**Kick-off: corded robotic pool cleaner**

A pool-equipment brand wants a corded robotic cleaner for private in-ground pools, to sell through its dealers. We develop it and have it made under contract, 15,000 a year. It sits in the upper middle of the market: cost counts, but returns cost the brand more. Dealers must be able to renew worn running gear with ordinary hand tools.

**Cleaning**
- Floor and walls of pools up to 15 m long and 5 m deep, in cycles of up to 2.5 hours. It crosses 15 m in 75 s or less.
- It filters 16 m³ of water an hour and holds 1 kg of wet dirt, which must not fall out when it is lifted. The owner empties it without tools.
- Dropped in, it sinks by itself and settles right side up.
- The owner can steer it by remote to a missed spot, so it must turn on the spot.

**What it must fit**
- The brand's poolside supply, which gives 23 V DC at the cleaner and at most 180 W.
- The brand's floating cable: 13 mm thick, three cores, the third for commands.
- A 600 mm cube in the store room, whatever position its moving parts take.
- At most 12 kg dry, without the cable.

**Safety and surroundings**
- The owner lifts it out by hand while it is still full of water: allow 200 N.
- Electrical parts sealed to IP68 at 5 m.
- No finger, including that of a child of three, may reach the pump's moving blades through the water outlet (ISO 13857).
- Chlorinated water, sand and full sun.

The choice of processes and suppliers is open.

## Design

**What the pool asks for**

Five metres of water is 0.5 bar. The flow is 16 m³/h, or 4.4 litres a second. The supply allows 180 W / 23 V = 7.8 A for everything. Crossing 15 m in 75 s means 12 m/min. A lift of 200 N puts 100 N on each side of whatever the owner holds.

**Two tracks that also turn the brushes**

Turning on the spot needs a separate drive on each side; one motor on a common axle can't do it. Wheels with a third motor for the brushes are the obvious layout. With the pump running at 3.9 A and each 30 W drive at its rated 1.55 A, two drives add up to 7.0 A. A third makes 8.6 A, more than the supply gives.

So each side has one gearmotor and one toothed track, and the track turns the ends of both brush rollers. Each roller is split into two halves on a loose 14 mm stainless axle, so that each half follows its own track. The axles stand 368 mm apart.

The drive pulley has 18 teeth at 11.7 mm pitch, or 211 mm a turn. At 67 rpm the track runs at 14 m/min. The rollers turn at 60 rpm, so their 100 mm foam rings run at 19 m/min. The track's lugs pass 3.8 mm above the rings' lowest point, so they touch the floor only where the foam gives. There the difference makes the brushes scrub, and it costs some drive torque.

**Getting the track round a high pulley**

The motors lie dry above the filter, so the pulley sits 152 mm above the floor and the rollers 52 mm. Led straight from pulley to rollers, the track would wrap about 55° of the pulley, fewer than three teeth. Two plain tension pulleys press on its outside and raise the wrap to about 138°, or nearly 7 teeth.

There is no adjuster. The TPU track is 1,038 mm long and its path 1,054 mm; that stretch gives about 45 N of tension. Rated torque pulls 3 N m / 0.0335 m = 90 N, which just slackens the return run. Above that the track may jump. This stays open: the controller still lets a drive peak at twice its rating. Before release its limit must be set below the torque at which a track jumps once its TPU has relaxed, found by measurement.

Traction asks for little: 10 N at the rings, shared by two sides, is 5 N × 0.05 m × 18/20 = 0.23 N m at each pulley. The rest of the 3 N m is for seal friction, grit and leaves in the brushes.

**The water's way through**

Water enters two floor slots of 112 × 24 mm at about 0.8 m/s, passes rubber flaps, then about 0.17 m² of pleated medium. An impeller in the roof throws it out upward. The flaps close when the pump stops, and low wall windows and six rubber diaphragms drain the robot as it rises.

A basket lifted out from above is handier for the owner. But the outlet, the cable and the pump occupy the top, and a hatch round them would add a leaking seam on the suction side. The cartridge therefore comes out below with the bottom panel, on two quarter-turn latches. The price is that the owner lays the robot on its back.

The impeller needs about 0.24 N m at 2,600 rpm, or 65 W; the motor is rated 0.3 N m. The outlet grille has 4.7 mm slots with its outer face 22 mm from the blades, where the standard asks for 20 mm.

**Staying on a wall and landing upright**

The grille leaves about 3,600 mm² open. The jet leaves at 1.2 m/s and pushes back with 4.4 kg/s × 1.2 m/s, about 5 N. That is all that presses the robot to a wall.

Floats high above the body keep it upright. Two half-litre foam cores lift about 8 N after the weight of foam and plastic. On a fixed mast they would stand 454 mm from the wall. On a handle that swings 81° each way they stand 253 mm from it, which removes 8 N × 0.2 m = 1.6 N m of peeling moment. The jet can resist only 5 N × 0.184 m = 0.9 N m, so the handle swings. Vents in the cover let the air out so that the robot sinks.

**One dry box**

The motors and the control board sit in one box of glass-filled polypropylene, closed from below by a lid with 16 screws and a 4 mm EPDM cord. Water presses the lid shut with about 269 × 99 mm × 0.05 MPa = 1.3 kN, so the screws only have to squeeze the cord.

The gearmotors end 41.6 mm from the middle and the pump motor's radius is 34 mm, which settles the box's length. Each drive shaft is hard-chromed and leaves through two greased pressure seals. The pump has two more in an aluminium nose that passes through the roof. It draws 90 W and delivers 65 W, and the nose leads the 25 W of loss into the water.

**Lifting 200 N**

Each side of the handle turns on a keyed acetal bush that stands 17 mm deep in a gusseted socket of the frame. The 100 N acts about 10 mm outside the socket: 1,000 N mm on a 317 mm³ section is 3 MPa.

**Current and cable**

A normal cycle takes 5.1 A. All three motor peaks together would take 15.4 A, so the controller starts the motors in turn and slows the pump while a drive peaks. The plugs and leads between cable and board are chosen for the 15.4 A. A gyro holds the heading, and motor current shows a stall.

The cable ends in a bought three-pole 20 A plug. A two-piece clamp on the box takes its pull, and a coil spring guards the bend. Leads inside are looped so that the lid comes down 80 mm before it is unplugged.

**Making 15,000 a year**

This volume pays for moulds, so nearly every plastic piece is injection moulded, with at least 0.7° of draft on most faces. The large covers are 2.6 mm thick. The outer covers and the handle, which stand in the sun, are ASA; the frame, shaded inside, is ABS, with a slide on each side for its posts and notches. Wheels are acetal. The roller journals run in HDPE hubs, because acetal on acetal wears in sandy water. Brushes are soft TPE, and the climbing rings are PVA foam that soaks full. Only a few pieces are cut: flaps from rubber sheet, axles from stainless tube, and the pump nose from aluminium bar.

**Building and opening it**

The motor box is closed and leak-tested first, then screwed into the frame. Pulleys and rollers follow, then the tracks, which the tension pulleys stretch into place. The cover slides down the cable. Side panels, arches, handle and discs close the sides, and the bottom panel goes in last. To reach a track, a dealer removes two screws from the disc and two from the side panel. To take it off the pulley, the other disc, the handle and the arch must come off too, with six more screws.

**Check against the brief**

*Speed:* met, 15 m in 64 s at the track's own speed, against 75 s. *Turning on the spot:* the layout allows it, but whether the drives overcome the scrub in the turn isn't shown and is to be tested.

*Walls:* missed, and the main risk. The flooded robot weighs an estimated 5 N and the jet presses with 5 N, so it needs a friction coefficient near 1. About 3 N of that pressure goes into bending the brush fins. The fins must end inside the rings' radius by as much as the rings give, so that the rings get the pressure, and about 0.3 litre more closed-cell foam must take 3 N off the weight: with an empty filter, 2 N / 5 N asks for a coefficient of only 0.4. That costs some brushing. How far the soaked rings give has to be measured, and the added foam's amount and place have to be worked out, from the robot's measured weight under water, so that it still sinks, rights itself and isn't peeled off the wall. A full load of wet sand, 1 kg in about half a litre, adds 5 N and asks for 7 N / 5 N = 1.4, which is too much to count on: how much sand it must carry up a wall has to be settled with the buyer.

*Filtering 16 m³/h:* missed. The pump moves it, but some slips past at the cover's seam, although twelve ribs hold that seam together. I estimate 14.5 m³/h through a clean filter and 13 through a full one. A rubber strip must close that seam. Its shape has to be worked out, since the frame's end walls lean outward under the cover and the ribs reach behind them. The pump's speed must then be set by measurement to pass 16 m³/h through the clean filter, within the motor's 0.3 N m and the supply's 7.8 A. Whether a lower flow will do once the filter is full is a question for the buyer.

*Dirt:* there is room for 1 kg, in about 1.8 litres; its retention is to be tested. *Emptying without tools:* met, with two latches and two clips worked by hand.

*Sinking and landing upright:* to be tested. *2.5 hour cycles:* to be tested for the pump motor's temperature.

*Supply:* met, 5.1 A running and 7.0 A with both drives at their rating, against 7.8 A; peaks depend on the controller. With both drives at their rating the pump may take 4.7 A instead of its 3.9 A, to be checked once its new speed is set.

*Cable:* met, with a three-pole socket, and a clamp and bend guard for its 13 mm; the third core carries the remote's commands.

*Size:* met, 483 mm wide, 472 mm long and 524 mm high; with the handle down, about 544 mm long, against 600 mm. *Mass:* met, 10.9 kg of the 12 allowed, which leaves room for the foam and strip to come.

*200 N lift:* the bush has ample margin, 3 MPa where acetal yields at about 60; the whole path is to be tested. *IP68 at 5 m:* to be tested. The 0.5 bar there is about the limit for plain lip seals, so the drive shafts have pressure seals like the pump's, and hard chrome under their lips as the pump's shaft has, at the cost of some friction, for which the drives have torque to spare. *Fingers:* met, 22 mm where 20 mm is asked.

*Chlorine, sand and sun:* to be tested; the pump nose, still bare aluminium, must first be hard-anodised against pitting. *Dealer service:* met for the running gear, with a screwdriver; pulleys then slide off and rollers clip out. *Cost:* not costed.

The model that follows still lacks the added foam and shorter fins for the walls, the strip in the cover's seam, the pump nose's hard anodising, and the measured settings for the pump's speed and the drives' torque limit, and all of them hold up its release.

design.py (build123d, millimetres) builds the pieces and their assembly, and ends with product, the parts list, where each made piece names the folder of its shop programs. Its other words: bodies: what moves as one, the first standing still; joins: how the copies of a body hold; joints: a tree, each at 0 in the pose drawn; after: joints that move first; holds_by: the pair that keeps a setting, or hand, or load; lifted: off the floor for this move; stops: copies that meet at the end of a range; couples: gears, screws, belts and cables; rolls: how it runs on the floor; cables: drawn only; order: each copy with the way it comes from, and how far; show: about six seconds of the product at work; comes_out: pulls right out; along: threaded on before the wire is fixed; limbs: a latch, tab or flap that bends as part of its piece; yearly: how many are made in a year; spec: the ratings, loads, sizes and flows of such a product; drives: what moves each axis; tools: tool points with their payload; unit: two parts of one bought reducer or screw. Part 1 of 3:

FILE: design.py
"""Corded, tracked robotic pool cleaner. X runs across it, Y along its travel, Z up."""
import functools
import math

from build123d import *


WALL = 2.6                    # of all the large mouldings
DRAFT = 0.012                 # least slope of a moulded face, 0.7 degrees
SEAM = 0.4                    # gap between two covers
CUP_FLOOR = 2.5               # under the head of a sunk screw
PILOT = {2.9: 2.3, 3.5: 2.7, 4.2: 3.3}       # cored holes for thread-forming screws
CLEAR = {2.9: 3.2, 3.5: 3.9, 4.2: 4.6}

# Cover
HOOD_X, HOOD_Z, HOOD_R, HOOD_CROWN, HOOD_DIP = 180, 136, 128, 11, 2
APRON_ROOT, APRON_EDGE, APRON_X, LIP_Z = (127, 145), (205, 110), 200, 106
OVAL, OUTLET_R, DUCT_Z = (104, 66), 43, 219
GRILLE_SCREW_X, GRILLE_SEAT_Z, GRILLE_Z, GRILLE_HUB = 70, 255.5, 251, 6
GRILLE_RINGS, GRILLE_SLOT, GRILLE_BAR, GRILLE_SPOKE = 6, 4.7, 1.4, 2
PEDESTAL_X, PEDESTAL_Y, PEDESTAL_Z, PEDESTAL_SAG = 140, 81, 275, 9
BUMPER_Y, BUMPER_Z, BUMPER_SCREW_Y, BUMPER_SEAT_Z, BUMPER_BOSS = 77, 290, 34, 274.5, 4.4
COVER_SCREW, COVER_TAB_X, GATE_PAD = (66, 226), 176.4, (135, 25)
HOOD_RIBS_X, HOOD_RIB_Z, HOOD_RIB_W, HOOD_RIB_T = range(-100, 101, 40), (139, 185), 10, 2.2
HOOD_RIB_LEAD, VENT_Y, VENT_D = 3.5, 46, 3

# Sides. These pieces lie with their own Z along the robot's X.
DISC_Z, DISC_R, DISC_X, DISC_LEAN, DISC_SKIRT = 152, 112, 215, 2.5, 3
SHOULDER_Z, SLOT_X, SLOT_END = 202, (185, 203.8), (105, 209)
SLOT_BEVEL, SLOT_BEVEL_L = 12, 15
PANEL_X, PANEL_Z, SILL_Z, PLATE_X, PLATE_TOP = 216, 30, 26, 204, 173
BULGE_AT, BULGE_R, BULGE_X, SKIRT_X = (175, 71), 48, 225, 209
PANEL_SCREW, ARCH_SCREW, POST_X, DISC_POST_X = (42, 76), (48, 186), 188, 196
FLANGE_END_Y, WHEEL_ARCH_Y, DISC_SKIRT_TOP = 106, 150, 140

# Handle. Its pieces have their origin on the axis of the floats.
PIVOT_Z, PIVOT_FOOT_X, PIVOT_POST_X, PIVOT_SEAT_X = 216, 167.5, 185, 188
ARM_LENGTH, HANDLE_LEAN, HANDLE_SWING = 238.5, 2.2, 81
ARM_X, SPLIT_X, ARM_FACE_X, HUB_R, PIVOT_D = 185.6, 198, 203.2, 19, 16
RING_X, RING_R, STRAP_R, EYE_X, EYE_R, EYE_LIP_X = 141, 67, 76, 231, 55, 226
STRAPS = ((46, 24), (134, 24), (270, 21))    # direction and half width
STRAP_SCREW_R, STRAP_SEAT_X, ARM_SCREW_V, ARM_RIBS = 71.5, 221, -212, (-112, -149, -186)
FLOAT_R, FLOAT_SEAM_X, FLOAT_TIP_X, FLOAT_WALL = 63, 139, 241.5, 2
CAP_LINES, CAP_LINE_W = (16, 26, 36, 46), 1.2    # fine rings on the ball's inboard dome, in degrees from its seam
CORE_R, CORE_X, FLOOD_PORTS = 40, (112, 208), 8

# Running gear
AXLE_Y, BRUSH_R, TUBE_R, TUBE_X = 184, 52, 24, (1.9, 163)
AXLE_Z = BRUSH_R              # the fins are drawn straight; 3 N of the jet's 5 N lay them over until rings and tracks bear
TOOTH_PITCH, CAP_TEETH, PULLEY_TEETH, LUGS = 11.7, 20, 18, 45
CAP_R, PULLEY_R = (n * TOOTH_PITCH / math.tau for n in (CAP_TEETH, PULLEY_TEETH))
TRACK_X, TRACK_W, BAND, TOOTH_H, LUG_H = 176, 22, 3.2, 3, 7.4
IDLER_AT, IDLER_R, IDLER_POST_D = (76, 145), 26, 30          # the disc's screws go into the idlers' posts
TRACK_PINCH = (0.6, 1.5, 5)   # how far end caps, drive pulley and tension pulleys push the track from its free shape
SEGMENT, SEGMENTS, SPLIT, BLADES, FIN_T, END_BRUSH_W = 24.3, 5, 0.5, 12, 1, 17    # on each half of a roller
STRETCH, TUBE_KEY, TUBE_COLLAR = 0.3, (3, 1.2), 1.6
FOAM_X, FOAM_R, FOAM_W = 134, 50, 26    # soaked, stretched, and pinched 1 mm by the brush on either side
JOURNAL_D, JOURNAL_END_X, RIM_X, BRACKET_X = 20, 213, 198.6, (203, 206.6)
SLEEVE_R, SLEEVE_KEY = 12.2, (4, 2.6)
AXLE_D, AXLE_WALL, AXLE_HALF = 14, 1, 168

# Frame
FRAME_X, FRAME_IN, FRAME_Z, FRAME_WAIST, FRAME_TOP = 166, (162.6, 120), 16.6, 106, 146
FLARE, FLARE_Z = (3.85, 13.25), FRAME_TOP + 0.5    # how far the end walls have leant out at their top: corners, middle
DRAIN_AT, SEAT_AT, BEARING_X = (78, 54), (154, 50), 183
FILTER_STOPS_X = (-90, 0, 90)
SHELF_Z, SHELF_SLOT_Y, BRACE_Y, BRACE_FOOT_X, ARM_FILLET = 30, (80, 120), (48, 106), 172, 3

# Motor module
BOX_HALF, BOX_WALL, BOX_TOP, FLANGE_HALF, FLANGE_T = (134, 49), 3, 199, (148, 63), 4
LID_T, PAN_Z, GASKET_D, GROOVE, GROOVE_W = 4, 91, 4, 3, 5.2    # the cord is squeezed 1 mm, 25%, and fills 81% of its groove
LID_PITCH, LID_SCREW_Y, END_SCREW = 48, 58, (143, 39)
GEAR_X, GEAR_HOLES, GEAR_SEAT_X, GEAR_RATIO = 129.6, 24, 136, 50
SHAFT_D, SHAFT_FLATS, SHAFT_END_X, SEAL_X, DRIVE_SEAL = 12, 9, 161, 134.5, (12, 22, 6)
HEX_AF, HEX_X, HEX_SHANK_D, HEX_SHOULDER_X = 17, (149, 203.4), 20.2, 190.4
PUMP_HOLES, PUMP_SEAL, PUMP_SHAFT_TOP, PAD_Z = 26, (8, 22, 6), 232, 200.5
NOSE_FLANGE, NOSE_THREAD, NOSE_RELIEF, NOSE_L = (64, 5), (32, 1.5), (29.6, 2.5), 22
NOSE_WEB_D, NOSE_WEB_Z, NOSE_HOLE_D, NOSE_SINK_D, PEG_HOLE_D = 14, (9, 15), 4.5, 9.2, 4.2
IMPELLER_Z, IMPELLER_R, IMPELLER_PITCH, BLADE_ARC, BLADE_T, BLADE_Z = 219, 41, 34, 100, 2.2, 9.5    # 16 m3/h at 2600 rpm, 0.24 N m
SOCKET_AT, SOCKET_FLAT, PLUG_L, PLUG_TOP, CABLE_SLEEVE_D = (-72, -26), 15, 26, 260, 16
CLAMP_Z, CLAMP_SCREW_Y, CLAMP_FLANGE, CLAMP_FOOT, CLAMP_FOOT_T = (231.2, 246.6), 14, 3.5, (22, 213), 3.5
BOARD_AT, BOARD_SIZE, BOARD_T, SUPPLY_VOLTS = (-82, 0, 98), (84, 78), 1.6, 23
BOARD_HOLES = [(x, y) for x in (-37, 37) for y in (-34, 34)]
CONNECTORS, VH_PITCH, VH_HEIGHT = {"J2": (24, 33), "J3": (2, 33), "J4": (24, -33)}, 3.96, 16.5    # JST VH: left drive, right drive, pump
SUPPLY_AT, SABRE_PITCH, SABRE_ROWS, SABRE_HEIGHT = (-12, -33.5), 7.49, 3.18, 24                  # Molex Sabre: J1
SCREEN_Z, SCREEN_SCREW_X, DESICCANT_X = 84, 28, 73

# Bottom panel and filter
FLOOR_Z, FLOOR_HALF, RIM_HALF, RIM_TOP = FRAME_Z - WALL, (FRAME_X, 123.4), (163, 120.4), 33
INLET_AT, INLET, INLET_Z = (52, 66), (112, 24), 28
FLAP_T, FLAP_BAR_T, FLAP_HINGE_Y, FLAP_SCREWS = 2, 3, -14.5, [(x, -19) for x in (-40, 40)]
LATCH_X, LATCH_Z, LATCH_T, LATCH_R, LATCH_REACH = 146, 22.6, 4.4, 8, 22.5
FLOOR_DRAIN_AT, FINGER_ROOM = (143, -72), (17.5, 21)
FILTER_HALF, FILTER_WALL, FILTER_STEP_Z, FILTER_SHELF, FILTER_TOP = (124, 110), 2.2, 52, 12, 78
CLIP_W, CLIP_BARB, CLIP_TOP = 26, 1.2, 67
PLEAT_HALF, PLEAT_H, PLEAT_Y, PLEATS = (120.8, 47), 20, 48.3, 22
WALL_PACK_HALF, WALL_PACK_H, WALL_PACK_Z, WALL_WINDOWS_X = (112, 14.7), 10, 34.8, ((16, 60), (64, 108))

RIGHT = Plane.YZ.location
LEFT = Rot(0, 0, 180) * RIGHT
SIDES = (RIGHT, LEFT)
TURNS = (Rot(0, 0, 0), Rot(0, 0, 180))
DOWN = Rot(180, 0, 0)
BASE = (Align.CENTER, Align.CENTER, Align.MIN)


# ---------------------------------------------------------------- sketches

def both(u, v):
    return [(u, v), (-u, v)]


def four(u, v):
    return [(u, v), (-u, v), (-u, -v), (u, -v)]


def polar(r, degrees):
    return r * math.cos(math.radians(degrees)), r * math.sin(math.radians(degrees))


def oblong(half_u, half_v, r):
    return [(u, v, r) for u, v in four(half_u, half_v)]


def outline(corners, inset=0.0):
    """A face through corners (u, v, radius), counter-clockwise, moved inward by inset."""
    points, bends = [Vector(c[0], c[1]) for c in corners], []
    for k, here in enumerate(points):
        before, after = (here - points[k - 1]).normalized(), (points[(k + 1) % len(points)] - here).normalized()
        turn = math.atan2(before.cross(after).Z, before.dot(after))
        here = here + Vector(0, 0, 1).cross(before + after) * (inset / (1 + before.dot(after)))
        r = max(corners[k][2] - math.copysign(1, turn) * inset, 0.4) if len(corners[k]) > 2 and corners[k][2] else 0
        reach = r * math.tan(abs(turn) / 2)
        bends.append((here - before * reach, before, here + after * reach, r))
    edges = []
    for k, (start, way, end, r) in enumerate(bends):
        edges.append(Edge.make_line(bends[k - 1][2], start))
        if r:
            edges.append(Edge.make_tangent_arc(start, way, end))
    return Face(Wire(edges))


def wrapped(circles, inset=0.0):
    """The loop that runs counter-clockwise round circles (u, v, radius); it passes a negative one on the other side."""
    rounds, runs = [(Vector(u, v), r - inset) for u, v, r in circles], []
    for (a, ra), (b, rb) in zip(rounds, rounds[1:] + rounds[:1]):
        heading = math.atan2((b - a).Y, (b - a).X) + math.asin((ra - rb) / (b - a).length)
        way, out = Vector(math.cos(heading), math.sin(heading)), Vector(math.sin(heading), -math.cos(heading))
        runs.append((a + out * ra, b + out * rb, way))
    edges = []
    for (start, end, way), following in zip(runs, runs[1:] + runs[:1]):
        edges += [Edge.make_line(start, end), Edge.make_tangent_arc(end, way, following[0])]
    return edges


def levels(corners, *steps, plane=Plane.XY):
    """Sections for a drafted loft: the outline at each (height, inset)."""
    return [plane.offset(height) * outline(corners, inset) for height, inset in steps]


def profile(*points, plane=Plane.XZ):
    """A section through points (r, z). A pair of points is an arc through the first to the second."""
    edges, here = [], points[0]
    for step in (*points[1:], points[0]):
        if isinstance(step[0], tuple):
            edges.append(Edge.make_three_point_arc(here, *step))
            here = step[1]
        elif step != here:
            edges.append(Edge.make_line(here, step))
            here = step
    return plane * Face(Wire(edges))


def oval(a, b, at=(0, 0, 0)):
    """An ellipse that starts at its lowest point."""
    ring = Face(Wire([Edge.make_circle(1).rotate(Axis.Z, -90)]))
    return ring.transform_geometry(Matrix([[a, 0, 0, at[0]], [0, b, 0, at[1]], [0, 0, 1, at[2]]]))


def post(d, z0, z1, draft=DRAFT):
    """A round boss or cored hole, d across at z0, that narrows toward z1."""
    tip = d / 2 - abs(z1 - z0) * draft
    return Solid.revolve(profile((0, z0), (d / 2, z0), (tip, z1), (0, z1)), 360, Axis.Z)


def pilot(screw, mouth, floor):
    """The cored hole for a thread-forming screw, with its lead-in."""
    r, lead = PILOT[screw] / 2, math.copysign(0.6, floor - mouth)
    tip = r - abs(floor - mouth) * DRAFT
    return Solid.revolve(profile((0, mouth), (r + 0.5, mouth), (r, mouth + lead), (tip, floor), (0, floor)), 360, Axis.Z)


def block(x, y, z):
    (x0, x1), (y0, y1), (z0, z1) = sorted(x), sorted(y), sorted(z)
    return Solid.make_box(x1 - x0, y1 - y0, z1 - z0, Plane((x0, y0, z0)))


def rib(x, y, z0, z1):
    """A drafted rib over the ranges x and y, rooted at z0."""
    (x0, x1), (y0, y1) = sorted(x), sorted(y)
    faces = levels([(x0, y0), (x1, y0), (x1, y1), (x0, y1)], (z0, 0), (z1, abs(z1 - z0) * DRAFT))
    return Solid.make_loft([f.outer_wire() for f in faces], ruled=True)


def flatted(d, across, one=False):
    """The section of a shaft with two flats, or with one."""
    r = d / 2
    h = across - r if one else across / 2
    w = math.sqrt(r * r - h * h)
    if one:
        return profile((w, h), (-w, h), ((0, -r), (w, h)), plane=Plane.XY)
    return profile((w, h), (-w, h), ((-r, 0), (-w, -h)), (w, -h), ((r, 0), (w, h)), plane=Plane.XY)


# ---------------------------------------------------------------- cover

APRON_SLOPE = (APRON_ROOT[1] - APRON_EDGE[1]) / (APRON_EDGE[0] - APRON_ROOT[0])
APRON_ANGLE = math.degrees(math.atan(APRON_SLOPE))


def apron_z(y):
    return APRON_ROOT[1] - (y - APRON_ROOT[0]) * APRON_SLOPE


@functools.cache
def hood(inset, reach=HOOD_X + 5):
    """The crowned arch of the cover, inset below its outer face."""
    sections = []
    for x in (-reach, 0, reach):
        crown = 1 - (x / HOOD_X) ** 2
        sections.append(Plane.YZ.offset(x) * oval(HOOD_R + HOOD_CROWN * crown - inset, HOOD_R - HOOD_DIP * crown - inset, (0, HOOD_Z, 0)))
    with BuildPart() as part:
        loft(sections)
    return part.part


def apron(inset, floor, reach):
    """The wedge whose top is both aprons."""
    edge, rise = APRON_EDGE[0] - inset, inset * math.hypot(1, APRON_SLOPE)
    skirt = edge + (apron_z(edge) - floor) * DRAFT
    side = [(skirt, floor), (edge, apron_z(edge) - rise, 2.5 - inset * 0.7), (100, apron_z(100) - rise)]
    with BuildPart() as part:
        extrude(Plane.YZ * outline(side + [(-c[0], *c[1:]) for c in side[::-1]]), reach, both=True)
    return part.part


def cover_plan(gap=0.0):
    """The cover from above: it widens along the aprons."""
    flare = (APRON_X - HOOD_X) / (APRON_EDGE[0] - APRON_ROOT[0])
    end = (APRON_X + 10 * flare, APRON_EDGE[0] + 10)
    side = [(end[0], -end[1]), (HOOD_X, -APRON_ROOT[0]), (HOOD_X, APRON_ROOT[0]), end]
    return outline(side + [(-x, -y) for x, y in side], -gap)


def saddle(drop):
    """What lies above the arched top of the pedestals."""
    reach = PEDESTAL_Y + 8
    end = PEDESTAL_Z - drop - PEDESTAL_SAG * (reach / PEDESTAL_Y) ** 2
    with BuildPart() as part:
        extrude(profile((reach, end), (reach, 320), (-reach, 320), (-reach, end), ((0, PEDESTAL_Z - drop), (reach, end)),
                        plane=Plane.YZ), 30, both=True)
    return part.part


@functools.cache
def pedestal(inset):
    """A lens-shaped fin that carries a bumper, with a notch across its middle."""
    half = [(10, PEDESTAL_Y, 7), (-10, PEDESTAL_Y, 7), (-20, 0, 300)]
    notch = [(-13, 266), (13, 266), (26, 286), (-26, 286)]
    with BuildPart() as part:
        loft(levels(half + [(-x, -y, r) for x, y, r in half], (226, inset - 3), (280, inset + 1)), ruled=True)
        add(saddle(inset), mode=Mode.SUBTRACT)
        extrude(Plane.YZ * outline(notch, -inset), 30, both=True, mode=Mode.SUBTRACT)
    return part.part


@functools.cache
def cover_form(inset, floor=LIP_Z, reach=APRON_X + 10):
    """The solid under the cover's outer face, or under a face inset below it."""
    with BuildPart() as recess:
        loft([oval(OVAL[0] + inset - 1, OVAL[1] + inset - 1, (0, 0, 230)), oval(OVAL[0] + inset + 0.5, OVAL[1] + inset + 0.5, (0, 0, 270))])
        add(hood(inset + WALL + 0.2), mode=Mode.SUBTRACT)
    with BuildPart() as part:
        add(hood(inset))
        add(block((-300, 300), (-300, 300), (0, 120)), mode=Mode.SUBTRACT)
        add(recess.part, mode=Mode.SUBTRACT)
        add(apron(inset, floor, reach))
        with Locations(*both(PEDESTAL_X, 0)):
            add(pedestal(inset))
    return part.part


def hood_ribs():
    """Their sloping tips reach behind the frame's end walls and hold them to the hood against the pump's suction."""
    (tip, root), half = HOOD_RIB_Z, HOOD_RIB_T / 2
    corner, middle = (FRAME_IN[1] + flare for flare in FLARE)
    with BuildPart() as groove:
        add(block((-200, 200), (-200, 200), (tip, FLARE_Z)))
        loft([tub_plan(z, FRAME_IN[0], corner - lead, middle - lead) for z, lead in ((tip, HOOD_RIB_LEAD), (FLARE_Z, 0))], mode=Mode.SUBTRACT)
    with BuildPart() as part:
        for x in HOOD_RIBS_X:
            face = HOOD_R + HOOD_CROWN * (1 - (x / HOOD_X) ** 2) - WALL
            add([rib((x - half, x + half), (s * (face - HOOD_RIB_W), s * (face + WALL)), root, tip) for s in (1, -1)])
        add(hood(WALL / 2), mode=Mode.INTERSECT)
        add(groove.part, mode=Mode.SUBTRACT)
    return part.part


def make_cover():
    with BuildPart() as part:
        add(cover_form(0))
        add(cover_form(WALL, LIP_Z - 5, APRON_X + 15), mode=Mode.SUBTRACT)
        extrude(cover_plan(), 320, mode=Mode.INTERSECT)
        # the impeller's duct
        with BuildPart():
            add(post(2 * (OUTLET_R + WALL + 0.3), 265, DUCT_Z))
            add(hood(WALL * 1.5), mode=Mode.INTERSECT)
        revolve(profile((0, DUCT_Z), (OUTLET_R + 1.2, DUCT_Z), (OUTLET_R, DUCT_Z + 2), (OUTLET_R + 0.5, 270), (0, 270)), Axis.Z, mode=Mode.SUBTRACT)
        with Locations(SOCKET_AT):
            add(post(25, 270, 240), mode=Mode.SUBTRACT)
        # bosses for the grille and the bumpers
        with Locations(*both(GRILLE_SCREW_X, 0)):
            add(post(15, GRILLE_SEAT_Z + 2, GRILLE_SEAT_Z - 2.2))
            add(post(7.5, GRILLE_SEAT_Z - 1, GRILLE_SEAT_Z - 14))
            add(post(11.4, 270, GRILLE_SEAT_Z), mode=Mode.SUBTRACT)
            add(pilot(3.5, GRILLE_SEAT_Z, GRILLE_SEAT_Z - 12), mode=Mode.SUBTRACT)
        with Locations(*four(PEDESTAL_X, BUMPER_SCREW_Y)):
            add(post(8, BUMPER_SEAT_Z - BUMPER_BOSS, BUMPER_SEAT_Z))
            add(post(CLEAR[2.9], 280, 265), mode=Mode.SUBTRACT)
        with Locations(GATE_PAD):    # takes the sprue
            add(post(4, BUMPER_SEAT_Z - 2, BUMPER_SEAT_Z))
        # vents under the bumpers let the air out of the hood, so that the robot sinks
        with Locations(*four(PEDESTAL_X, VENT_Y)):
            add(post(VENT_D, PEDESTAL_Z, PEDESTAL_Z - 10), mode=Mode.SUBTRACT)
        add(hood_ribs())
        # tabs that are screwed to the frame
        y, z = COVER_SCREW
        with BuildPart():
            with Locations(*SIDES):
                for u in (y, -y):
                    tab = [(u - 8, z - 8, 5), (u + 8, z - 8, 5), (u + 11, z + 30), (u - 11, z + 30)]
                    add(Solid.extrude(Pos(0, 0, COVER_TAB_X) * outline(tab), (0, 0, WALL)))
            add(hood(WALL / 2), mode=Mode.INTERSECT)
        with Locations(*SIDES), Locations(*both(y, z)):
            add(post(CLEAR[3.5], HOOD_X + 2, COVER_TAB_X - 2), mode=Mode.SUBTRACT)
    return part.part


def make_grille():
    """A lattice 5 to 11 deep hangs in the duct. Its slots stop a child's finger, 22 above the blades (ISO 13857)."""
    top, lean = 263, (263 - GRILLE_Z) * DRAFT
    rings = [GRILLE_HUB + k * (GRILLE_SLOT + GRILLE_BAR) for k in range(GRILLE_RINGS)]
    with BuildPart() as part:
        loft([oval(OVAL[0] - 0.6, OVAL[1] - 0.6, (0, 0, 230)), oval(OVAL[0] - 1.2, OVAL[1] - 1.2, (0, 0, 270))])
        add(hood(WALL), mode=Mode.SUBTRACT)
        add(post(2 * OUTLET_R, top, GRILLE_Z))
        for inner in rings:
            outer = inner + GRILLE_SLOT
            revolve(profile((inner + lean, GRILLE_Z), (outer - lean, GRILLE_Z), (outer, top), (inner, top)), Axis.Z, mode=Mode.SUBTRACT)
        for start, angle in ((rings[0], 0), (rings[2], 30)):
            with PolarLocations(0, 6, angle):
                add(rib((start - 0.6, OUTLET_R - 1), (-GRILLE_SPOKE / 2, GRILLE_SPOKE / 2), GRILLE_Z, top))
        add(post(2 * GRILLE_HUB - 4, GRILLE_Z, HOOD_Z + HOOD_R - HOOD_DIP - WALL), mode=Mode.SUBTRACT)
        add(hood(0), mode=Mode.INTERSECT)
        with Locations(*both(GRILLE_SCREW_X, 0)):
            add(post(11, 260.5, GRILLE_SEAT_Z))
            add(post(7.4, 270, GRILLE_SEAT_Z + 2), mode=Mode.SUBTRACT)
            add(post(CLEAR[3.5], 260, 250), mode=Mode.SUBTRACT)
        with Locations(SOCKET_AT):
            add(post(24, 270, 240), mode=Mode.SUBTRACT)
    return part.part


BUMPER_PLAN = [(8.5, BUMPER_Y, 5), (-8.5, BUMPER_Y, 5), (-12, 0, 600), (-8.5, -BUMPER_Y, 5), (8.5, -BUMPER_Y, 5), (12, 0, 600)]


def make_bumper():
    wall = 2.2
    with BuildPart() as part:
        loft(levels(BUMPER_PLAN, (262, -0.6), (BUMPER_Z - 1.5, 1.6), (BUMPER_Z, 3)), ruled=True)
        loft(levels(BUMPER_PLAN, (262, wall - 0.6), (BUMPER_Z - wall, wall + 1.6)), ruled=True, mode=Mode.SUBTRACT)
        add(saddle(-0.15), mode=Mode.INTERSECT)
        with Locations((0, BUMPER_SCREW_Y), (0, -BUMPER_SCREW_Y)):
            add(post(6.6, BUMPER_Z - 1, BUMPER_SEAT_Z))
            add(pilot(2.9, BUMPER_SEAT_Z, BUMPER_Z - wall), mode=Mode.SUBTRACT)
    return part.part


# ---------------------------------------------------------------- sides

def leaning(x, share=1.0):
    """The disc's plane: through its centre at x, its top leaning inward."""
    return Pos(0, DISC_Z, x) * Rot(-DISC_LEAN * share, 0, 0)


@functools.cache
def shoulder(inset):
    """The rounded step from the cover's arch to the rim of the disc."""
    rows = ((HOOD_X - 2, HOOD_R, HOOD_Z, 264, 0), (196, 126.2, 138, 263.7, 0.4), (206, 120.5, 144, 263.4, 0.8),
            (DISC_X - 1.5, 110.6, DISC_Z, 262.5, 1))
    sections = []
    for (x, half, centre, top, share), steep in zip(rows, (1, 1.05, 1.3, 1.6)):
        sections.append(leaning(x, share) * oval(half - inset * steep, top - centre - inset, (0, centre - DISC_Z, 0)))
    with BuildPart() as part:
        loft(sections)
    return part.part


def wing_zone(gap=0.0):
    """Where the shoulder is grey, on one side of the disc."""
    top = SHOULDER_Z + gap
    edge = profile((120, HOOD_X + SEAM - 9 * gap), (top, HOOD_X + SEAM - 9 * gap), (top, 205), (top + 10, 215), (120, 215), plane=Plane.YZ.offset(86))
    return Solid.extrude(edge, (60, 0, 0))


def behind(x):
    """All that lies inboard of the disc's plane through x."""
    return leaning(x) * block((-150, 150), (-150, 150), (-60, 0))


@functools.cache
def panel_body(inset, start=HOOD_X - 2):
    """The flank of a side panel: flat on top, sloping with the aprons, its shoulder rounded."""
    side = [(144, SILL_Z), (152, PANEL_Z), (194, PANEL_Z), (APRON_EDGE[0], LIP_Z - 1), (APRON_EDGE[0] - 1, 160)]
    flank = outline([(-300, 160), (0.25, 160), (-0.45, PANEL_X, 13), (-300, PANEL_X)], inset)
    with BuildPart() as part:
        extrude(Pos(0, 0, start) * outline(side + [(-u, v) for u, v in side[::-1]], inset), 50, taper=0.7)
        for way in (0, 1, -1):
            top = Pos(way * APRON_ROOT[0], APRON_ROOT[1]) * Rot(0, 0, -way * APRON_ANGLE)
            extrude(top * (Plane.YZ * flank), 400, both=True, mode=Mode.INTERSECT)
        bevel = PANEL_X - 8 - inset * 1.4
        extrude(profile((SILL_Z - 5, bevel - 5), (SILL_Z + 15, bevel + 15), (SILL_Z - 5, bevel + 15), plane=Plane.YZ),
                220, both=True, mode=Mode.SUBTRACT)
    return part.part


@functools.cache
def panel_form(inset):
    """The side panel as a solid: its flank, a round bulge over each roller, and the well for the disc."""
    r, low, top = BULGE_R - inset, 190 - inset, BULGE_X - inset
    with BuildPart() as bulge:
        with Locations(BULGE_AT):
            add(Solid.revolve(profile((0, low), (r + 0.5, low), (r, PANEL_X + 1 - inset * 0.4), (r - 5.5 + inset * 0.6, top), (0, top)), 360, Axis.Z))
        foot = PANEL_Z + inset - 0.2
        extrude(profile((0, 180), (foot - 0.5, 180), (foot, PANEL_X + 1 - inset * 0.4), (foot + 7, top + 1 + inset * 0.6),
                        (0, top + 3), plane=Plane.YZ), 240, both=True, mode=Mode.SUBTRACT)
        sky = profile((-0.3 - inset, 180), (20, 180), (20, 230), (-0.95 - inset, 230), plane=Plane.YZ)
        extrude(Pos(*APRON_ROOT) * Rot(0, 0, -APRON_ANGLE) * sky, 200, both=True, mode=Mode.SUBTRACT)
    with BuildPart() as part:
        add(panel_body(inset, HOOD_X - 2 - inset))
        add([bulge.part, bulge.part.mirror(Plane.YZ)])
        with Locations((0, DISC_Z)):
            add(post(2 * (DISC_R + 2.2 + inset), 230, PLATE_X + WALL - inset, 0.03), mode=Mode.SUBTRACT)
    return part.part


def make_side_panel():
    cup_floor = POST_X + CUP_FLOOR
    with BuildPart() as part:
        add(panel_form(0))
        add(panel_form(WALL), mode=Mode.SUBTRACT)
        add(block((-230, 230), (0, LIP_Z), (160, PLATE_X)), mode=Mode.SUBTRACT)
        add([block((s * WHEEL_ARCH_Y, s * 240), (0, LIP_Z), (160, SKIRT_X)) for s in (1, -1)], mode=Mode.SUBTRACT)
        add(block((-FLANGE_END_Y, FLANGE_END_Y), (120, 160), (160, PLATE_X)), mode=Mode.SUBTRACT)
        extrude(RIGHT.inverse() * cover_plan(SEAM), 200, dir=(0, 1, 0), mode=Mode.SUBTRACT)
        # the plate that closes the drive behind the disc
        extrude(Pos(0, 0, PLATE_X) * outline([(-101, 138), (101, 138), (101, PLATE_TOP, 20), (-101, PLATE_TOP, 20)]), WALL)
        with Locations(*both(*PANEL_SCREW)):
            add(post(14.4, PLATE_X + 1, POST_X))
            add(post(9.6, PLATE_X + 4, cup_floor), mode=Mode.SUBTRACT)
            add(post(CLEAR[4.2], cup_floor, POST_X), mode=Mode.SUBTRACT)
        with Locations(*both(*IDLER_AT)):
            ring = IDLER_POST_D / 2
            add(Solid.revolve(profile((ring + 0.2, PLATE_X + 1), (ring + 0.8, 200.6), (ring + 2.4, 200.6), (ring + 2.6, PLATE_X + 1)), 360, Axis.Z))
            add(post(9.4, PLATE_X + 1, DISC_POST_X))
            add(post(CLEAR[4.2] + 0.2, PLATE_X + 4, DISC_POST_X), mode=Mode.SUBTRACT)
        # a socket round the end of each journal's sleeve
        with Locations(*both(AXLE_Y, AXLE_Z)):
            r = SLEEVE_R + 0.1
            add(Solid.revolve(profile((r, BULGE_X - 2), (r + 0.15, 208.6), (r + 0.6, 208), (r + 1.7, 208), (r + 1.9, BULGE_X - 2)), 360, Axis.Z))
    return part.part


@functools.cache
def disc_form(inset):
    r, deep = DISC_R - inset, 14 + 10 * inset
    with BuildPart() as part:
        revolve(leaning(DISC_X) * profile((0, -deep), (r + 0.06 * deep, -deep), (r, -inset * 0.8), (94 - inset * 0.2, 5 - inset),
                                          ((50, 7.9 - inset), (0, 9 - inset))), Axis((0, DISC_Z, DISC_X), (0, *polar(1, 90 - DISC_LEAN))))
    return part.part


def make_disc():
    """The domed disc with the two grey shoulders."""
    seat, upper = PLATE_X + WALL, block((-130, 130), (DISC_SKIRT_TOP, 280), (150, 230))
    with BuildPart() as wings:
        add([wing_zone(), wing_zone().mirror(Plane.YZ)])
        add(panel_body(-SEAM, HOOD_X - 4), mode=Mode.SUBTRACT)
        add(shoulder(0), mode=Mode.INTERSECT)
    with BuildPart() as part:
        add(disc_form(0))
        add(block((-130, 130), (20, APRON_ROOT[1]), (HOOD_X, seat + 1)), mode=Mode.SUBTRACT)
        add(behind(DISC_X - DISC_SKIRT) & upper, mode=Mode.SUBTRACT)
        add(wings.part)
        add(shoulder(WALL) & upper, mode=Mode.SUBTRACT)
        add(disc_form(WALL), mode=Mode.SUBTRACT)
        with Locations(*both(*IDLER_AT)):
            add(post(13.6, DISC_X + 5.2, seat))
            add(post(9.2, DISC_X + 12, seat + CUP_FLOOR), mode=Mode.SUBTRACT)
            add(post(CLEAR[4.2], seat + CUP_FLOOR, seat), mode=Mode.SUBTRACT)
    return part.part


def handle_slot():
    """Its ends fall inward, so that the arm lands on their outer edge, which the disc's shoulder bears."""
    (y, z), fall = SLOT_END, SLOT_BEVEL_L * math.tan(math.radians(SLOT_BEVEL))
    half = [(y - SLOT_BEVEL_L, z - fall), (y + 2 * SLOT_BEVEL_L, z + 2 * fall)]
    sections = [Plane.YZ.offset(u) * outline([(v, SLOT_X[0], 2), (320, SLOT_X[0]), (320, SLOT_X[1]), (v, SLOT_X[1], 2)])
                for u, v in [(-u, v) for u, v in half[::-1]] + half]
    return Solid.make_loft([face.outer_wire() for face in sections], ruled=True)


def make_slotted_arch():
    """The blue top of the shoulder, with the slot in which the handle swings."""
    back = DISC_X - DISC_SKIRT - SEAM
    with BuildPart() as room:
        add(shoulder(WALL))
        add(behind(back - WALL), mode=Mode.INTERSECT)
    with BuildPart() as part:
        add(shoulder(0))
        add(behind(back), mode=Mode.INTERSECT)
        add(block((-140, 140), (PLATE_TOP + 3, 280), (HOOD_X + SEAM, 230)), mode=Mode.INTERSECT)
        add(room.part, mode=Mode.SUBTRACT)
        add([wing_zone(SEAM), wing_zone(SEAM).mirror(Plane.YZ)], mode=Mode.SUBTRACT)
        add(handle_slot(), mode=Mode.SUBTRACT)
        # screw cups, and the way in for the handle's pivot and the cover's screws
        with Locations(*both(*ARCH_SCREW)):
            add(post(13.4, back - 2.5, POST_X))
            add(post(8.8, back + 2, POST_X + CUP_FLOOR), mode=Mode.SUBTRACT)
            add(post(CLEAR[3.5], POST_X + CUP_FLOOR, POST_X), mode=Mode.SUBTRACT)
        with Locations((0, PIVOT_Z)):
            add(post(25, back + 2, 200), mode=Mode.SUBTRACT)
        with Locations(*both(*COVER_SCREW)):
            add(post(9, back + 2, 200), mode=Mode.SUBTRACT)
    return part.part


# ---------------------------------------------------------------- handle

STRAP_SCREWS = [polar(STRAP_SCREW_R, angle) for angle, _ in STRAPS[:2]]


def arm_outline(x, inset):
    """Ring, flanks, stem and hub of an arm."""
    loop = [(0, 0, RING_R), (-143.5, -124, -120), (0, -ARM_LENGTH, HUB_R), (143.5, -124, -120)]
    return Pos(0, 0, x) * Face(Wire(wrapped(loop, inset)))


def strap_corners():
    """The three straps of a cage, seen along its axis."""
    corners = []
    for (angle, half), (following, next_half), r in zip(STRAPS, STRAPS[1:] + STRAPS[:1], (9, 24, 24)):
        turn, gap = Rot(0, 0, angle), math.radians((following - angle) % 360)
        crotch = (next_half + half * math.cos(gap)) / math.sin(gap)
        for u, v, radius in ((90, -half, 0), (90, half, 0), (crotch, half, r)):
            corners.append((*tuple((turn * Pos(u, v)).position)[:2], radius))
    return corners


def dome(r, tip, end, lean=0.0):
    """Half the section of a cage: round from its tip to the ring, then straight."""
    arc = Edge.make_ellipse(r, RING_X - 2 - tip, start_angle=270, end_angle=360).moved(Pos(0, RING_X - 2))
    rest = [(r, RING_X - 2), (r + lean * (end - RING_X), end), (0, end), (0, tip)]
    return Plane.XZ * Face(Wire([arc, *(Edge.make_line(a, b) for a, b in zip(rest, rest[1:]))]))


def float_room(end=SPLIT_X + 1):
    return Solid.revolve(dome(FLOAT_R + 0.25, 77, end, DRAFT), 360, Axis.Z)


@functools.cache
def cage(inset, end):
    """One cage with half the grip, as a solid."""
    grip = [(0, 34, 13), (-33, -17.6, 13), (0, -18.2, 60), (33, -17.6, 13)]
    lean = DRAFT * bool(inset)
    flare = [(z, inset - grow - lean * (z - 60)) for z, grow in ((0, 0), (56, 0), (64, 0.9), (70, 3.2), (75, 7), (80, 13))]
    with BuildPart() as part:
        revolve(dome(STRAP_R - inset - 30 * lean, 69 + inset, end, lean), Axis.Z)
        loft(levels(grip, *flare), ruled=True)
        loft(levels(strap_corners(), (-1, inset + 170 * lean), (end + 1, inset - 30 * lean)), ruled=True, mode=Mode.INTERSECT)
    return part.part


def arm_room(floor, end, inset=WALL):
    with BuildPart() as part:
        loft([arm_outline(floor, inset + 0.2), arm_outline(end, inset - 0.1)], ruled=True)
    return part.part


def grooves(deeper):
    """A V-groove along each upper strap, which runs out before the seam."""
    floor = STRAP_R - 4.2 - deeper
    vee = [(floor, 0, 3), (floor + 10, -13), (floor + 10, 13)]
    rows = [Pos(lift, 0, z) * outline(vee) for z, lift in ((100, 0), (178 + deeper, 0), (184 + deeper, 5.5))]
    return [Rot(0, 0, angle) * Solid.make_loft([row.outer_wire() for row in rows], ruled=True) for angle, _ in STRAPS[:2]]


def make_handle_bridge():
    """Grip, both cages and the inner shells of the arms."""
    floor = ARM_X + WALL + 0.4
    with BuildPart() as half:
        extrude(arm_outline(ARM_X, 0), SPLIT_X - ARM_X)
        extrude(profile((0, ARM_X), (80, ARM_X + 1), (80, 170), (-80, 170), (-80, ARM_X + 1)), 280, both=True, mode=Mode.SUBTRACT)
        with Locations((0, 0, RING_X)):
            Cylinder(RING_R, SPLIT_X - RING_X, align=BASE)
        add(cage(0, SPLIT_X))
        add(cage(WALL, SPLIT_X + 1), mode=Mode.SUBTRACT)
        add(float_room(), mode=Mode.SUBTRACT)
        add(arm_room(floor, SPLIT_X + 1), mode=Mode.SUBTRACT)
        # a screw boss under each upper strap, cored by the groove on top
        with BuildPart():
            keel = [(STRAP_R - 8.6, -2.6), (STRAP_R, -7.6), (STRAP_R, 7.6), (STRAP_R - 8.6, 2.6)]
            for angle, _ in STRAPS[:2]:
                loft([Rot(0, 0, angle) * face for face in levels(keel, (100, -0.3), (SPLIT_X, 0.8))], ruled=True)
            revolve(dome(STRAP_R - 1.2, 70.2, SPLIT_X), Axis.Z, mode=Mode.INTERSECT)
        add(grooves(0), mode=Mode.SUBTRACT)
        with Locations(*STRAP_SCREWS):
            add(pilot(2.9, SPLIT_X, SPLIT_X - 14), mode=Mode.SUBTRACT)
        # ribs across the stem, pivot eye and third screw
        with BuildPart():
            add([rib((-40, 40), (v - 0.85, v + 0.85), floor - 1, SPLIT_X - 1) for v in ARM_RIBS])
            add(arm_room(floor - 2, SPLIT_X, 1), mode=Mode.INTERSECT)
        with Locations((0, -ARM_LENGTH)):
            add(post(PIVOT_D + 5, floor - 1, SPLIT_X))
            add(post(PIVOT_D + 0.3, SPLIT_X, ARM_X - 1), mode=Mode.SUBTRACT)
        with Locations((0, ARM_SCREW_V)):
            add(post(6.6, floor - 1, SPLIT_X))
            add(pilot(2.9, SPLIT_X, floor), mode=Mode.SUBTRACT)
    with BuildPart() as part:
        add(half.part)
        mirror(about=Plane.XY)
    return part.part


@functools.cache
def shell_form(inset, start):
    """The outer shell of an arm as a solid: a crowned stem that swells into the cone round the eye."""
    rows = ((-270, 0, 0.6), (-225, 0, 0.6), (-180, 0, 0.6), (-135, 0.3, 1.2), (-100, 6, 7), (-65, 17, 24), (-30, 27, 28))   # v, rise, sag at 70 out
    sections = []
    for v, rise, sag in rows:
        top = ARM_FACE_X + rise - inset * (1 + rise / 150)
        sections.append(profile((70, top - sag), ((0, top), (-70, top - sag)), (-70, 180), (70, 180), plane=Plane.XZ.offset(-v)))
    with BuildPart() as crown:
        loft(sections)
        revolve(profile((0, 190), (80.5 - inset * 1.15, 190), (EYE_R + 2.8 - inset * 1.15, EYE_X - inset * 0.01), (0, EYE_X - inset * 0.01)), Axis.Z)
        loft([arm_outline(start, inset), arm_outline(235, inset + 0.5)], ruled=True, mode=Mode.INTERSECT)
    with BuildPart() as straps:
        revolve(profile((0, start), (STRAP_R - inset, start), (STRAP_R - inset - 0.3, 214 - inset * 0.4),
                        ((68.6 - inset * 0.75, 222.8 - inset * 0.7), (EYE_R + 3.4 - inset, EYE_X - 2 - inset)), (0, EYE_X - 2 - inset)), Axis.Z)
        loft(levels(strap_corners(), (start - 1, inset), (235, inset + 0.5)), ruled=True, mode=Mode.INTERSECT)
        add(block((-90, 90), (-90, 0), (180, 240)), mode=Mode.SUBTRACT)
    with BuildPart() as part:
        add(crown.part)
        add(straps.part)
    return part.part


def make_arm_shell():
    wall = 2.3
    with BuildPart() as part:
        add(shell_form(0, SPLIT_X + SEAM))
        add(shell_form(wall, SPLIT_X - 1), mode=Mode.SUBTRACT)
        # a lip inside the eye holds the ball
        revolve(profile((0, EYE_LIP_X), (EYE_R + 1.7, EYE_LIP_X), (EYE_R + 1.9, EYE_X - 0.1), (0, EYE_X - 0.1)), Axis.Z)
        add(post(2 * EYE_R + 0.4, EYE_X + 1, 222), mode=Mode.SUBTRACT)
        with BuildPart():    # ribs across the stem
            add([rib((-40, 40), (v - 0.8, v + 0.8), 206, SPLIT_X + SEAM + 0.6) for v in ARM_RIBS])
            add(shell_form(1, SPLIT_X), mode=Mode.INTERSECT)
        with Locations(*STRAP_SCREWS):
            add(Solid.revolve(profile((0, SPLIT_X), (3.2, SPLIT_X), (3.4, 214), (3.2, STRAP_SEAT_X), (0, STRAP_SEAT_X)), 360, Axis.Z))
            add(post(CLEAR[2.9] + 0.3, SPLIT_X, 230), mode=Mode.SUBTRACT)
            add(post(6.1, 230, STRAP_SEAT_X), mode=Mode.SUBTRACT)
        with Locations((0, -ARM_LENGTH)):
            add(post(PIVOT_D + 5, ARM_FACE_X - 1, SPLIT_X))
            add(post(PIVOT_D + 0.3, ARM_FACE_X + 1, SPLIT_X), mode=Mode.SUBTRACT)
        with Locations((0, ARM_SCREW_V)):
            add(post(10, ARM_FACE_X - 1, SPLIT_X))
            add(post(6.2, ARM_FACE_X + 1, SPLIT_X + 2.2), mode=Mode.SUBTRACT)
            add(post(CLEAR[2.9], SPLIT_X + 3, SPLIT_X), mode=Mode.SUBTRACT)
    return part.part


def core_seat(root, tip):
    """Four quarter walls that hold the core's spigot and let the water past."""
    r = CORE_R - 12
    quarter = Solid.revolve(profile((r, tip), (r - 0.4, root[0]), (r + 1.6, root[1]), (r + 1.2, tip)), 70, Axis.Z)
    return [Rot(0, 0, 10 + 90 * k) * quarter for k in range(4)]


def make_ball_cap():
    """The inboard half of a ball. The ball floods, and its foam core gives the lift."""
    r, inner, s = FLOAT_R, FLOAT_R - FLOAT_WALL, FLOAT_SEAM_X
    point = lambda radius, angle: (polar(radius, angle)[0], s + polar(radius, angle)[1] * 0.98)
    with BuildPart() as part:
        revolve(profile(point(r, -86), (point(r, -45), (r, s)), (r - 1.05, s), (r - 1.1, s + 3), (inner, s + 3),
                        (inner - 0.05, s), (point(inner, -45), point(inner, -86))), Axis.Z)
        for angle in CAP_LINES:
            ledge, wall = point(r, -angle)[1], point(r, -angle - CAP_LINE_W)[0]
            revolve(profile((wall, ledge), (wall, ledge - 3), (wall + 3, ledge - 3), (wall + 3, ledge)), Axis.Z, mode=Mode.SUBTRACT)
        add(core_seat((s - 53.8, s - 52.8), CORE_X[0]))
    return part.part


def make_ball_body():
    r, s, w, tip = FLOAT_R, FLOAT_SEAM_X, FLOAT_WALL, FLOAT_TIP_X
    with BuildPart() as part:
        revolve(profile((r, s), (r - 0.8, 205), ((59.3, 218.5), (52.5, 229)), ((28.3, 238.4), (2, tip)), (0, tip),
                        (0, tip - w), (2, tip - w), ((27.8, 236.4), (51.3, 227.3)),
                        ((57.5, 217.6), (r - 0.8 - w, 205)), (r - w, s + 3.2), (r - 1.05, s + 3.2), (r - 1, s)), Axis.Z)
        add(core_seat((tip - 4.2, tip - 4.8), CORE_X[1]))
        # ports under the cage's ring, through which the air leaves however the ball lies
        with PolarLocations(0, FLOOD_PORTS, 180 / FLOOD_PORTS):
            add(rib((r - 5, r + 2), (-4, 4), s - 1, s + 6), mode=Mode.SUBTRACT)
    return part.part


def make_ball_core():
    (low, high), seat = CORE_X, CORE_R - 12
    with BuildPart() as part:
        revolve(Plane.XZ * outline([(0, low - 8), (seat - 0.6, low - 8, 3), (seat, low), (CORE_R - 1, low, 4), (CORE_R, (low + high) / 2),
                                    (CORE_R - 1, high, 4), (seat, high), (seat - 0.6, high + 8, 3), (0, high + 8)]), Axis.Z)
    return part.part


def pivot_r(x):
    """The radius of a pivot bush, which narrows from its head inward."""
    return PIVOT_D / 2 - 0.07 - (ARM_FACE_X - x) * DRAFT


def make_pivot_bush():
    """Its skirt stands 17 deep in the frame's socket, which takes the lift; a slot keys it, and the screw only keeps it in."""
    hole, head = CLEAR[4.2] / 2, ARM_FACE_X + 0.3
    with BuildPart() as part:
        revolve(profile((5.1, PIVOT_FOOT_X), (pivot_r(PIVOT_FOOT_X) - 0.5, PIVOT_FOOT_X), (pivot_r(PIVOT_FOOT_X + 0.5), PIVOT_FOOT_X + 0.5),
                        (pivot_r(head), head), (11.5, head), (11.5, head + 2), (5.5, head + 2), (5.25, PIVOT_SEAT_X), (hole, PIVOT_SEAT_X),
                        (hole, PIVOT_POST_X), (4.5, PIVOT_POST_X), (4.7, PIVOT_FOOT_X + 0.4)), Axis.Z)
        add(rib((3.5, 9), (-1.2, 1.2), PIVOT_FOOT_X - 1, PIVOT_FOOT_X + 6), mode=Mode.SUBTRACT)
    return part.part


# ---------------------------------------------------------------- running gear

IDLER_PITCH_R = IDLER_R + BAND / 2 + LUG_H
FREE_CAP_R, FREE_PULLEY_R, FREE_IDLER_R = (r - pinch for r, pinch in zip((CAP_R, PULLEY_R, IDLER_PITCH_R), TRACK_PINCH))
TRACK_LOOP = [(-AXLE_Y, AXLE_Z, FREE_CAP_R), (AXLE_Y, AXLE_Z, FREE_CAP_R), (*IDLER_AT, -FREE_IDLER_R), (0, DISC_Z, FREE_PULLEY_R),
              (-IDLER_AT[0], IDLER_AT[1], -FREE_IDLER_R)]
PITCH_LINE = wrapped(TRACK_LOOP)
TRACK_LENGTH = sum(edge.length for edge in PITCH_LINE)
TRACK_STEP = TRACK_LENGTH / (2 * LUGS)
TRACK_START = AXLE_Y    # a tooth and a lug lie in the middle of the lower run
CAP_PHASE = math.degrees(-AXLE_Y % TRACK_STEP / CAP_R)


def on_track(run):
    """The place so far along the pitch line: x along the track, y toward its inside."""
    run %= TRACK_LENGTH
    for edge in PITCH_LINE:
        if run <= edge.length:
            return Plane(edge.position_at(run / edge.length), x_dir=edge.tangent_at(run / edge.length), z_dir=(0, 0, 1)).location
        run -= edge.length


def make_track():
    """Its free length is 1038 and its path 1054: the stretch is its tension, 45 N in TPU of 95 Shore A, half the rated pull."""
    root = BAND / 2
    tooth = outline([(-3.2, 0), (3.2, 0), (1.6, root + TOOTH_H), (-1.6, root + TOOTH_H)])
    lug = outline([(-3.2, -root - LUG_H, 1.6), (3.2, -root - LUG_H, 1.6), (4.2, 0), (-4.2, 0)])
    with BuildPart() as part:
        with BuildSketch():
            add(Face(Wire(wrapped(TRACK_LOOP, -root))))
            add(Face(Wire(wrapped(TRACK_LOOP, root))), mode=Mode.SUBTRACT)
            with Locations(*(on_track(TRACK_START + k * TRACK_STEP) for k in range(2 * LUGS))):
                add(tooth)
            with Locations(*(on_track(TRACK_START + 2 * k * TRACK_STEP) for k in range(LUGS))):
                add(lug)
        extrude(amount=TRACK_W)
    return part.part


def toothed(teeth, pitch_r):
    """The outline of a wheel for the track, with a gap on its Y axis."""
    top, corners = pitch_r - BAND / 2 - 0.05, []
    for k in range(teeth):
        for r, across in ((top, -3.3), (top - TOOTH_H - 0.4, -2.0), (top - TOOTH_H - 0.4, 2.0), (top, 3.3)):
            corners.append(polar(r, 90 + k * 360 / teeth + math.degrees(across / r)))
    return corners


TUBE_WALL, TUBE_RIB, TUBE_DRAFT = 2, 2, 0.018


def lugs(root, mouth, tip):
    """Four arcs that are pressed into the tube's mouth from rib to rib, centre it and carry the torque."""
    outer = TUBE_R - TUBE_WALL + 0.04 + abs(mouth - root) * TUBE_DRAFT
    way, lean = math.copysign(1, tip - root), abs(tip - root) * TUBE_DRAFT
    sections = []
    for z, inset in ((root, 0), (tip - way * 0.6, lean), (tip, lean + 0.5)):
        (r0, r1), side = (outer - 2.8 + inset, outer - inset), TUBE_RIB / 2 + 0.15 + inset
        near, far = (math.sqrt(r * r - side * side) for r in (r0, r1))
        arc = profile((near, side), (far, side), (polar(r1, 45), (side, far)), (side, near), (polar(r0, 45), (near, side)), plane=Plane.XY.offset(z))
        sections.append(arc.outer_wire())
    return [Rot(0, 0, 90 * k) * Solid.make_loft(sections, ruled=True) for k in range(4)]

def make_end_cap():
    """A roller's track wheel with its lugs and journal; Z runs outward from the track's inner edge."""
    face, rim, tip, floor = TUBE_X[1] + 0.4 - TRACK_X, RIM_X - 0.3 - TRACK_X, JOURNAL_END_X - TRACK_X, AXLE_HALF + 0.5 - TRACK_X
    r, root, flange, bore = JOURNAL_D / 2, CAP_R - BAND / 2 - TOOTH_H - 0.45, CAP_R + BAND / 2 - 0.5, AXLE_D / 2 + 0.2
    with BuildPart() as part:
        loft(levels(toothed(CAP_TEETH, CAP_R), (-1, 0), (rim, 0.27)), ruled=True)
        add(post(2 * root - 4.2, rim + 1, -0.6), mode=Mode.SUBTRACT)
        revolve(profile((0, -3), (flange - 2.5, -3), (flange - 2.3, face), (flange - 0.2, face), (flange, -2),
                        (flange - 0.02, -1.2), (flange - 0.8, -0.6), (0, -0.6)), Axis.Z)
        revolve(profile((0, face - 20), (r - 1, face - 20), (r - 0.4, face - 19), (r - 0.17, face), (r + 1.4, face),
                        (r + 1.6, -2), (r + 1.25, rim), (r, rim),
                        (r - 0.18, tip - 0.7), (r - 0.8, tip), (0, tip)), Axis.Z)
        # the axle's blind bore, and the journal's core
        revolve(profile((0, face - 20), (bore + 0.8, face - 20), (bore + 0.3, face - 19), (bore, floor), (0, floor)), Axis.Z, mode=Mode.SUBTRACT)
        add(post(2 * r - 4.6, tip, floor + 2.6), mode=Mode.SUBTRACT)
        add(lugs(-2, TUBE_X[1] - TRACK_X, face - 14))
        # the wheel floods through these holes, and the tube between the lugs
        with Locations((0, 0, -2)), PolarLocations(TUBE_R + 2, 4, 45):
            Cylinder(2.5, 4, mode=Mode.SUBTRACT)
    return part.part


def make_centre_bush():
    """Closes the inner end of a half roller and carries it on the axle; Z runs outward from the robot's middle."""
    r, bore, face, end = JOURNAL_D / 2, AXLE_D / 2 + 0.2, 0.4, TUBE_X[0] + 16
    with BuildPart() as part:
        revolve(profile((bore + 0.6, face), (TUBE_R - 1, face), (TUBE_R - 1, TUBE_X[0]), (r - 0.15, TUBE_X[0]), (r - 0.35, end - 0.8), (r - 0.9, end),
                        (bore + 0.2, end), (bore, face + 0.6)), Axis.Z)
        add(lugs(TUBE_X[0] - 0.5, TUBE_X[0], TUBE_X[0] + 7))
    return part.part


def make_roller_axle():
    with BuildPart() as part:
        Cylinder(AXLE_D / 2, 2 * AXLE_HALF)
        Cylinder(AXLE_D / 2 - AXLE_WALL, 2 * AXLE_HALF, mode=Mode.SUBTRACT)
    return part.part


def make_guard_rim():
    """Keeps the track on its wheel. Its hub is the journal's bearing, 14 long: a keyed sleeve that clips into the frame's arm."""
    r, flange, end = JOURNAL_D / 2 + 0.2, CAP_R + BAND / 2 - 0.5, JOURNAL_END_X - RIM_X
    (key_w, key_h), neck = SLEEVE_KEY, BRACKET_X[0] - 0.2 - RIM_X
    with BuildPart() as part:
        revolve(profile((r + 0.5, 0), (flange - 1.5, 0), ((flange - 0.4, 0.5), (flange, 1.5)), ((flange - 0.4, 2.6), (flange - 1.5, 3)),
                        (flange - 5, 3), (flange - 6, 2.2), (SLEEVE_R + 3, 2.2), (SLEEVE_R + 1.2, neck), (SLEEVE_R, neck),
                        (SLEEVE_R - 0.12, end - 0.6), (SLEEVE_R - 0.7, end), (r - 0.17, end), (r, 0.5)), Axis.Z)
        add(rib((SLEEVE_R - 1, SLEEVE_R + key_h), (-key_w / 2, key_w / 2), 2, BRACKET_X[1] - RIM_X))
    return part.part


def make_roller_tube():
    """Half a roller, cored from both ends; its four ribs lie between the lugs of the end cap and of the bush.
    The brushes slide on over its chamfered end, along two keys, up to the collar."""
    (inner, outer), bore, (key_w, key_h) = TUBE_X, TUBE_R - TUBE_WALL, TUBE_KEY
    middle, taper, collar = (inner + outer) / 2, (outer - inner) / 2 * TUBE_DRAFT, inner + TUBE_COLLAR
    section = [(bore - 3.6, -TUBE_RIB / 2), (bore + 0.5, -TUBE_RIB / 2), (bore + 0.5, TUBE_RIB / 2), (bore - 3.6, TUBE_RIB / 2)]
    key = profile((TUBE_R - 0.5, inner), (TUBE_R + key_h, inner), (TUBE_R + key_h, outer - 5), (TUBE_R - 0.5, outer - 2),
                  plane=Plane.YZ.offset(-key_w / 2))
    with BuildPart() as part:
        revolve(profile((TUBE_R + 1, inner), (TUBE_R + 1, collar), (TUBE_R, collar), (TUBE_R, outer - 1.5), (TUBE_R - 0.8, outer),
                        (bore + 0.4, outer), (bore, outer - 0.4), (bore - taper, middle), (bore, inner + 0.4), (bore + 0.4, inner)), Axis.Z)
        with PolarLocations(0, 4):
            add(Solid.make_loft([face.outer_wire() for face in levels(section, (inner, 0), (middle, -0.7 * taper), (outer, 0))], ruled=True))
        with PolarLocations(0, 2):
            add(Solid.extrude(key, (key_w, 0, 0)))
    return part.part


def brush(width, count, fins, collar=0.0):
    """A sleeve with rows of count blades along the roller, and between them rows of short fins across it; Z runs outward from its inner end."""
    hub, half, length, bore = TUBE_R + 3, width / 2, width * count, TUBE_R - STRETCH
    middles, (key_w, key_h) = [(k + 0.5) * width for k in range(count)], TUBE_KEY
    blades = [corner for z in middles for corner in ((hub + 2, z - half + 0.45), (BRUSH_R, z - half + 1.05, 2.5),
                                                     (BRUSH_R, z + half - 1.05, 2.5), (hub + 2, z + half - 0.45))]
    row = Plane.XZ.offset(-FIN_T / 2) * outline([(hub - 1, 0), *blades, (hub - 1, length)])
    fin = outline([(hub - 1.5, -4.4), (BRUSH_R - 1.5, -4.2), (BRUSH_R - 1.5, 4.2), (hub - 1.5, 4.4)])
    mouth = [(TUBE_R + 1.1, collar), (TUBE_R + 1.15, 0)] if collar else []
    with BuildPart() as part:
        revolve(profile((hub, 0), (hub, length), (bore, length), (bore, collar + 1.2), (bore + 0.7, collar), *mouth), Axis.Z)
        with PolarLocations(0, BLADES):
            add(Solid.extrude(row, (0, -FIN_T, 0)))
        with PolarLocations(0, BLADES, 180 / BLADES):
            add(block((hub - 1.5, hub + 0.1), (-4.7, 4.7), (0, length)))    # the land on which the fins stand
            add([Solid.extrude(Pos(0, 0, z + dz - FIN_T / 2) * fin, (0, 0, FIN_T)) for z in middles for dz in fins])
        add(block((-key_w / 2 - 0.1, key_w / 2 + 0.1), (-TUBE_R - key_h - 0.1, TUBE_R + key_h + 0.1), (-1, length + 1)), mode=Mode.SUBTRACT)
    return part.part


def make_brush_segment():
    return brush(SEGMENT, SEGMENTS, (-SEGMENT / 4, SEGMENT / 4), TUBE_X[0] + TUBE_COLLAR - SPLIT)


def make_end_brush():
    return brush(END_BRUSH_W, 1, (0,))


def make_climbing_ring():
    half, bore = FOAM_W / 2, TUBE_R - 2 * STRETCH
    with BuildPart() as part:
        revolve(Plane.XZ * outline([(bore, -half, 2), (FOAM_R - 0.3, -half, 7), (FOAM_R, 0), (FOAM_R - 0.3, half, 7), (bore, half, 2)]), Axis.Z)
    return part.part


def hexagon(across):
    return [polar(across / math.sqrt(3), 60 * k) for k in range(6)]


def make_drive_pulley():
    """Z runs outward from the track's inner edge."""
    root, seat, hub_end = PULLEY_R - BAND / 2 - TOOTH_H - 0.45, BEARING_X - TRACK_X, PLATE_X - 0.6 - TRACK_X
    web = seat + 8.5
    with BuildPart() as part:
        loft(levels(toothed(PULLEY_TEETH, PULLEY_R), (-1, 0), (TRACK_W + 1, 0.28)), ruled=True)
        revolve(profile((0, -3.2), (PULLEY_R + 2.5, -3.2), (PULLEY_R + 2.5, -1.4), (PULLEY_R, -0.6), (0, -0.6)), Axis.Z)
        add(post(2 * root - 4, -4, web), mode=Mode.SUBTRACT)
        add(post(2 * root - 4.2, TRACK_W + 2, web + 2.6), mode=Mode.SUBTRACT)
        # the seat of bearing 6805 is 0.28 tight, and a bead snaps over its outer ring
        revolve(profile((18.9, seat - 1.6), (20.8, seat - 1.6), (21, web + 1), (17, web + 1), (17.2, seat + 7), (18.36, seat + 7), (18.36, seat),
                        (18.1, seat - 0.2), (18.2, seat - 0.6)), Axis.Z)
        add(post(HEX_AF + 7.4, web + 1, hub_end))
        with PolarLocations(0, 6):
            add(rib((11, root - 1.4), (-0.9, 0.9), web + 1, TRACK_W))
        loft(levels(hexagon(HEX_AF + 0.2), (web - 1, 0), (hub_end - 0.6, -0.15), (hub_end, -0.6)), ruled=True, mode=Mode.SUBTRACT)
    return part.part


def make_hex_pin():
    """Carries the torque from the flats of the gearbox's shaft to the pulley.
    Its round shank fills the frame's bore, so that the pump draws no dirt there."""
    length, socket, shoulder = (x - HEX_X[0] for x in (HEX_X[1], SHAFT_END_X + 0.4, HEX_SHOULDER_X))
    with BuildPart() as part:
        add(post(HEX_SHANK_D, shoulder, 0))
        loft(levels(hexagon(HEX_AF), (shoulder - 0.5, 0), (length - 0.7, 0.14), (length, 0.7)), ruled=True)
        plays = ((0, 1), (0.4, 0.28), (socket, 0.04))
        loft([Pos(0, 0, z) * flatted(SHAFT_D + play, SHAFT_FLATS + play) for z, play in plays], ruled=True, mode=Mode.SUBTRACT)
        add(post(12.4, length, socket + 2.6), mode=Mode.SUBTRACT)
    return part.part
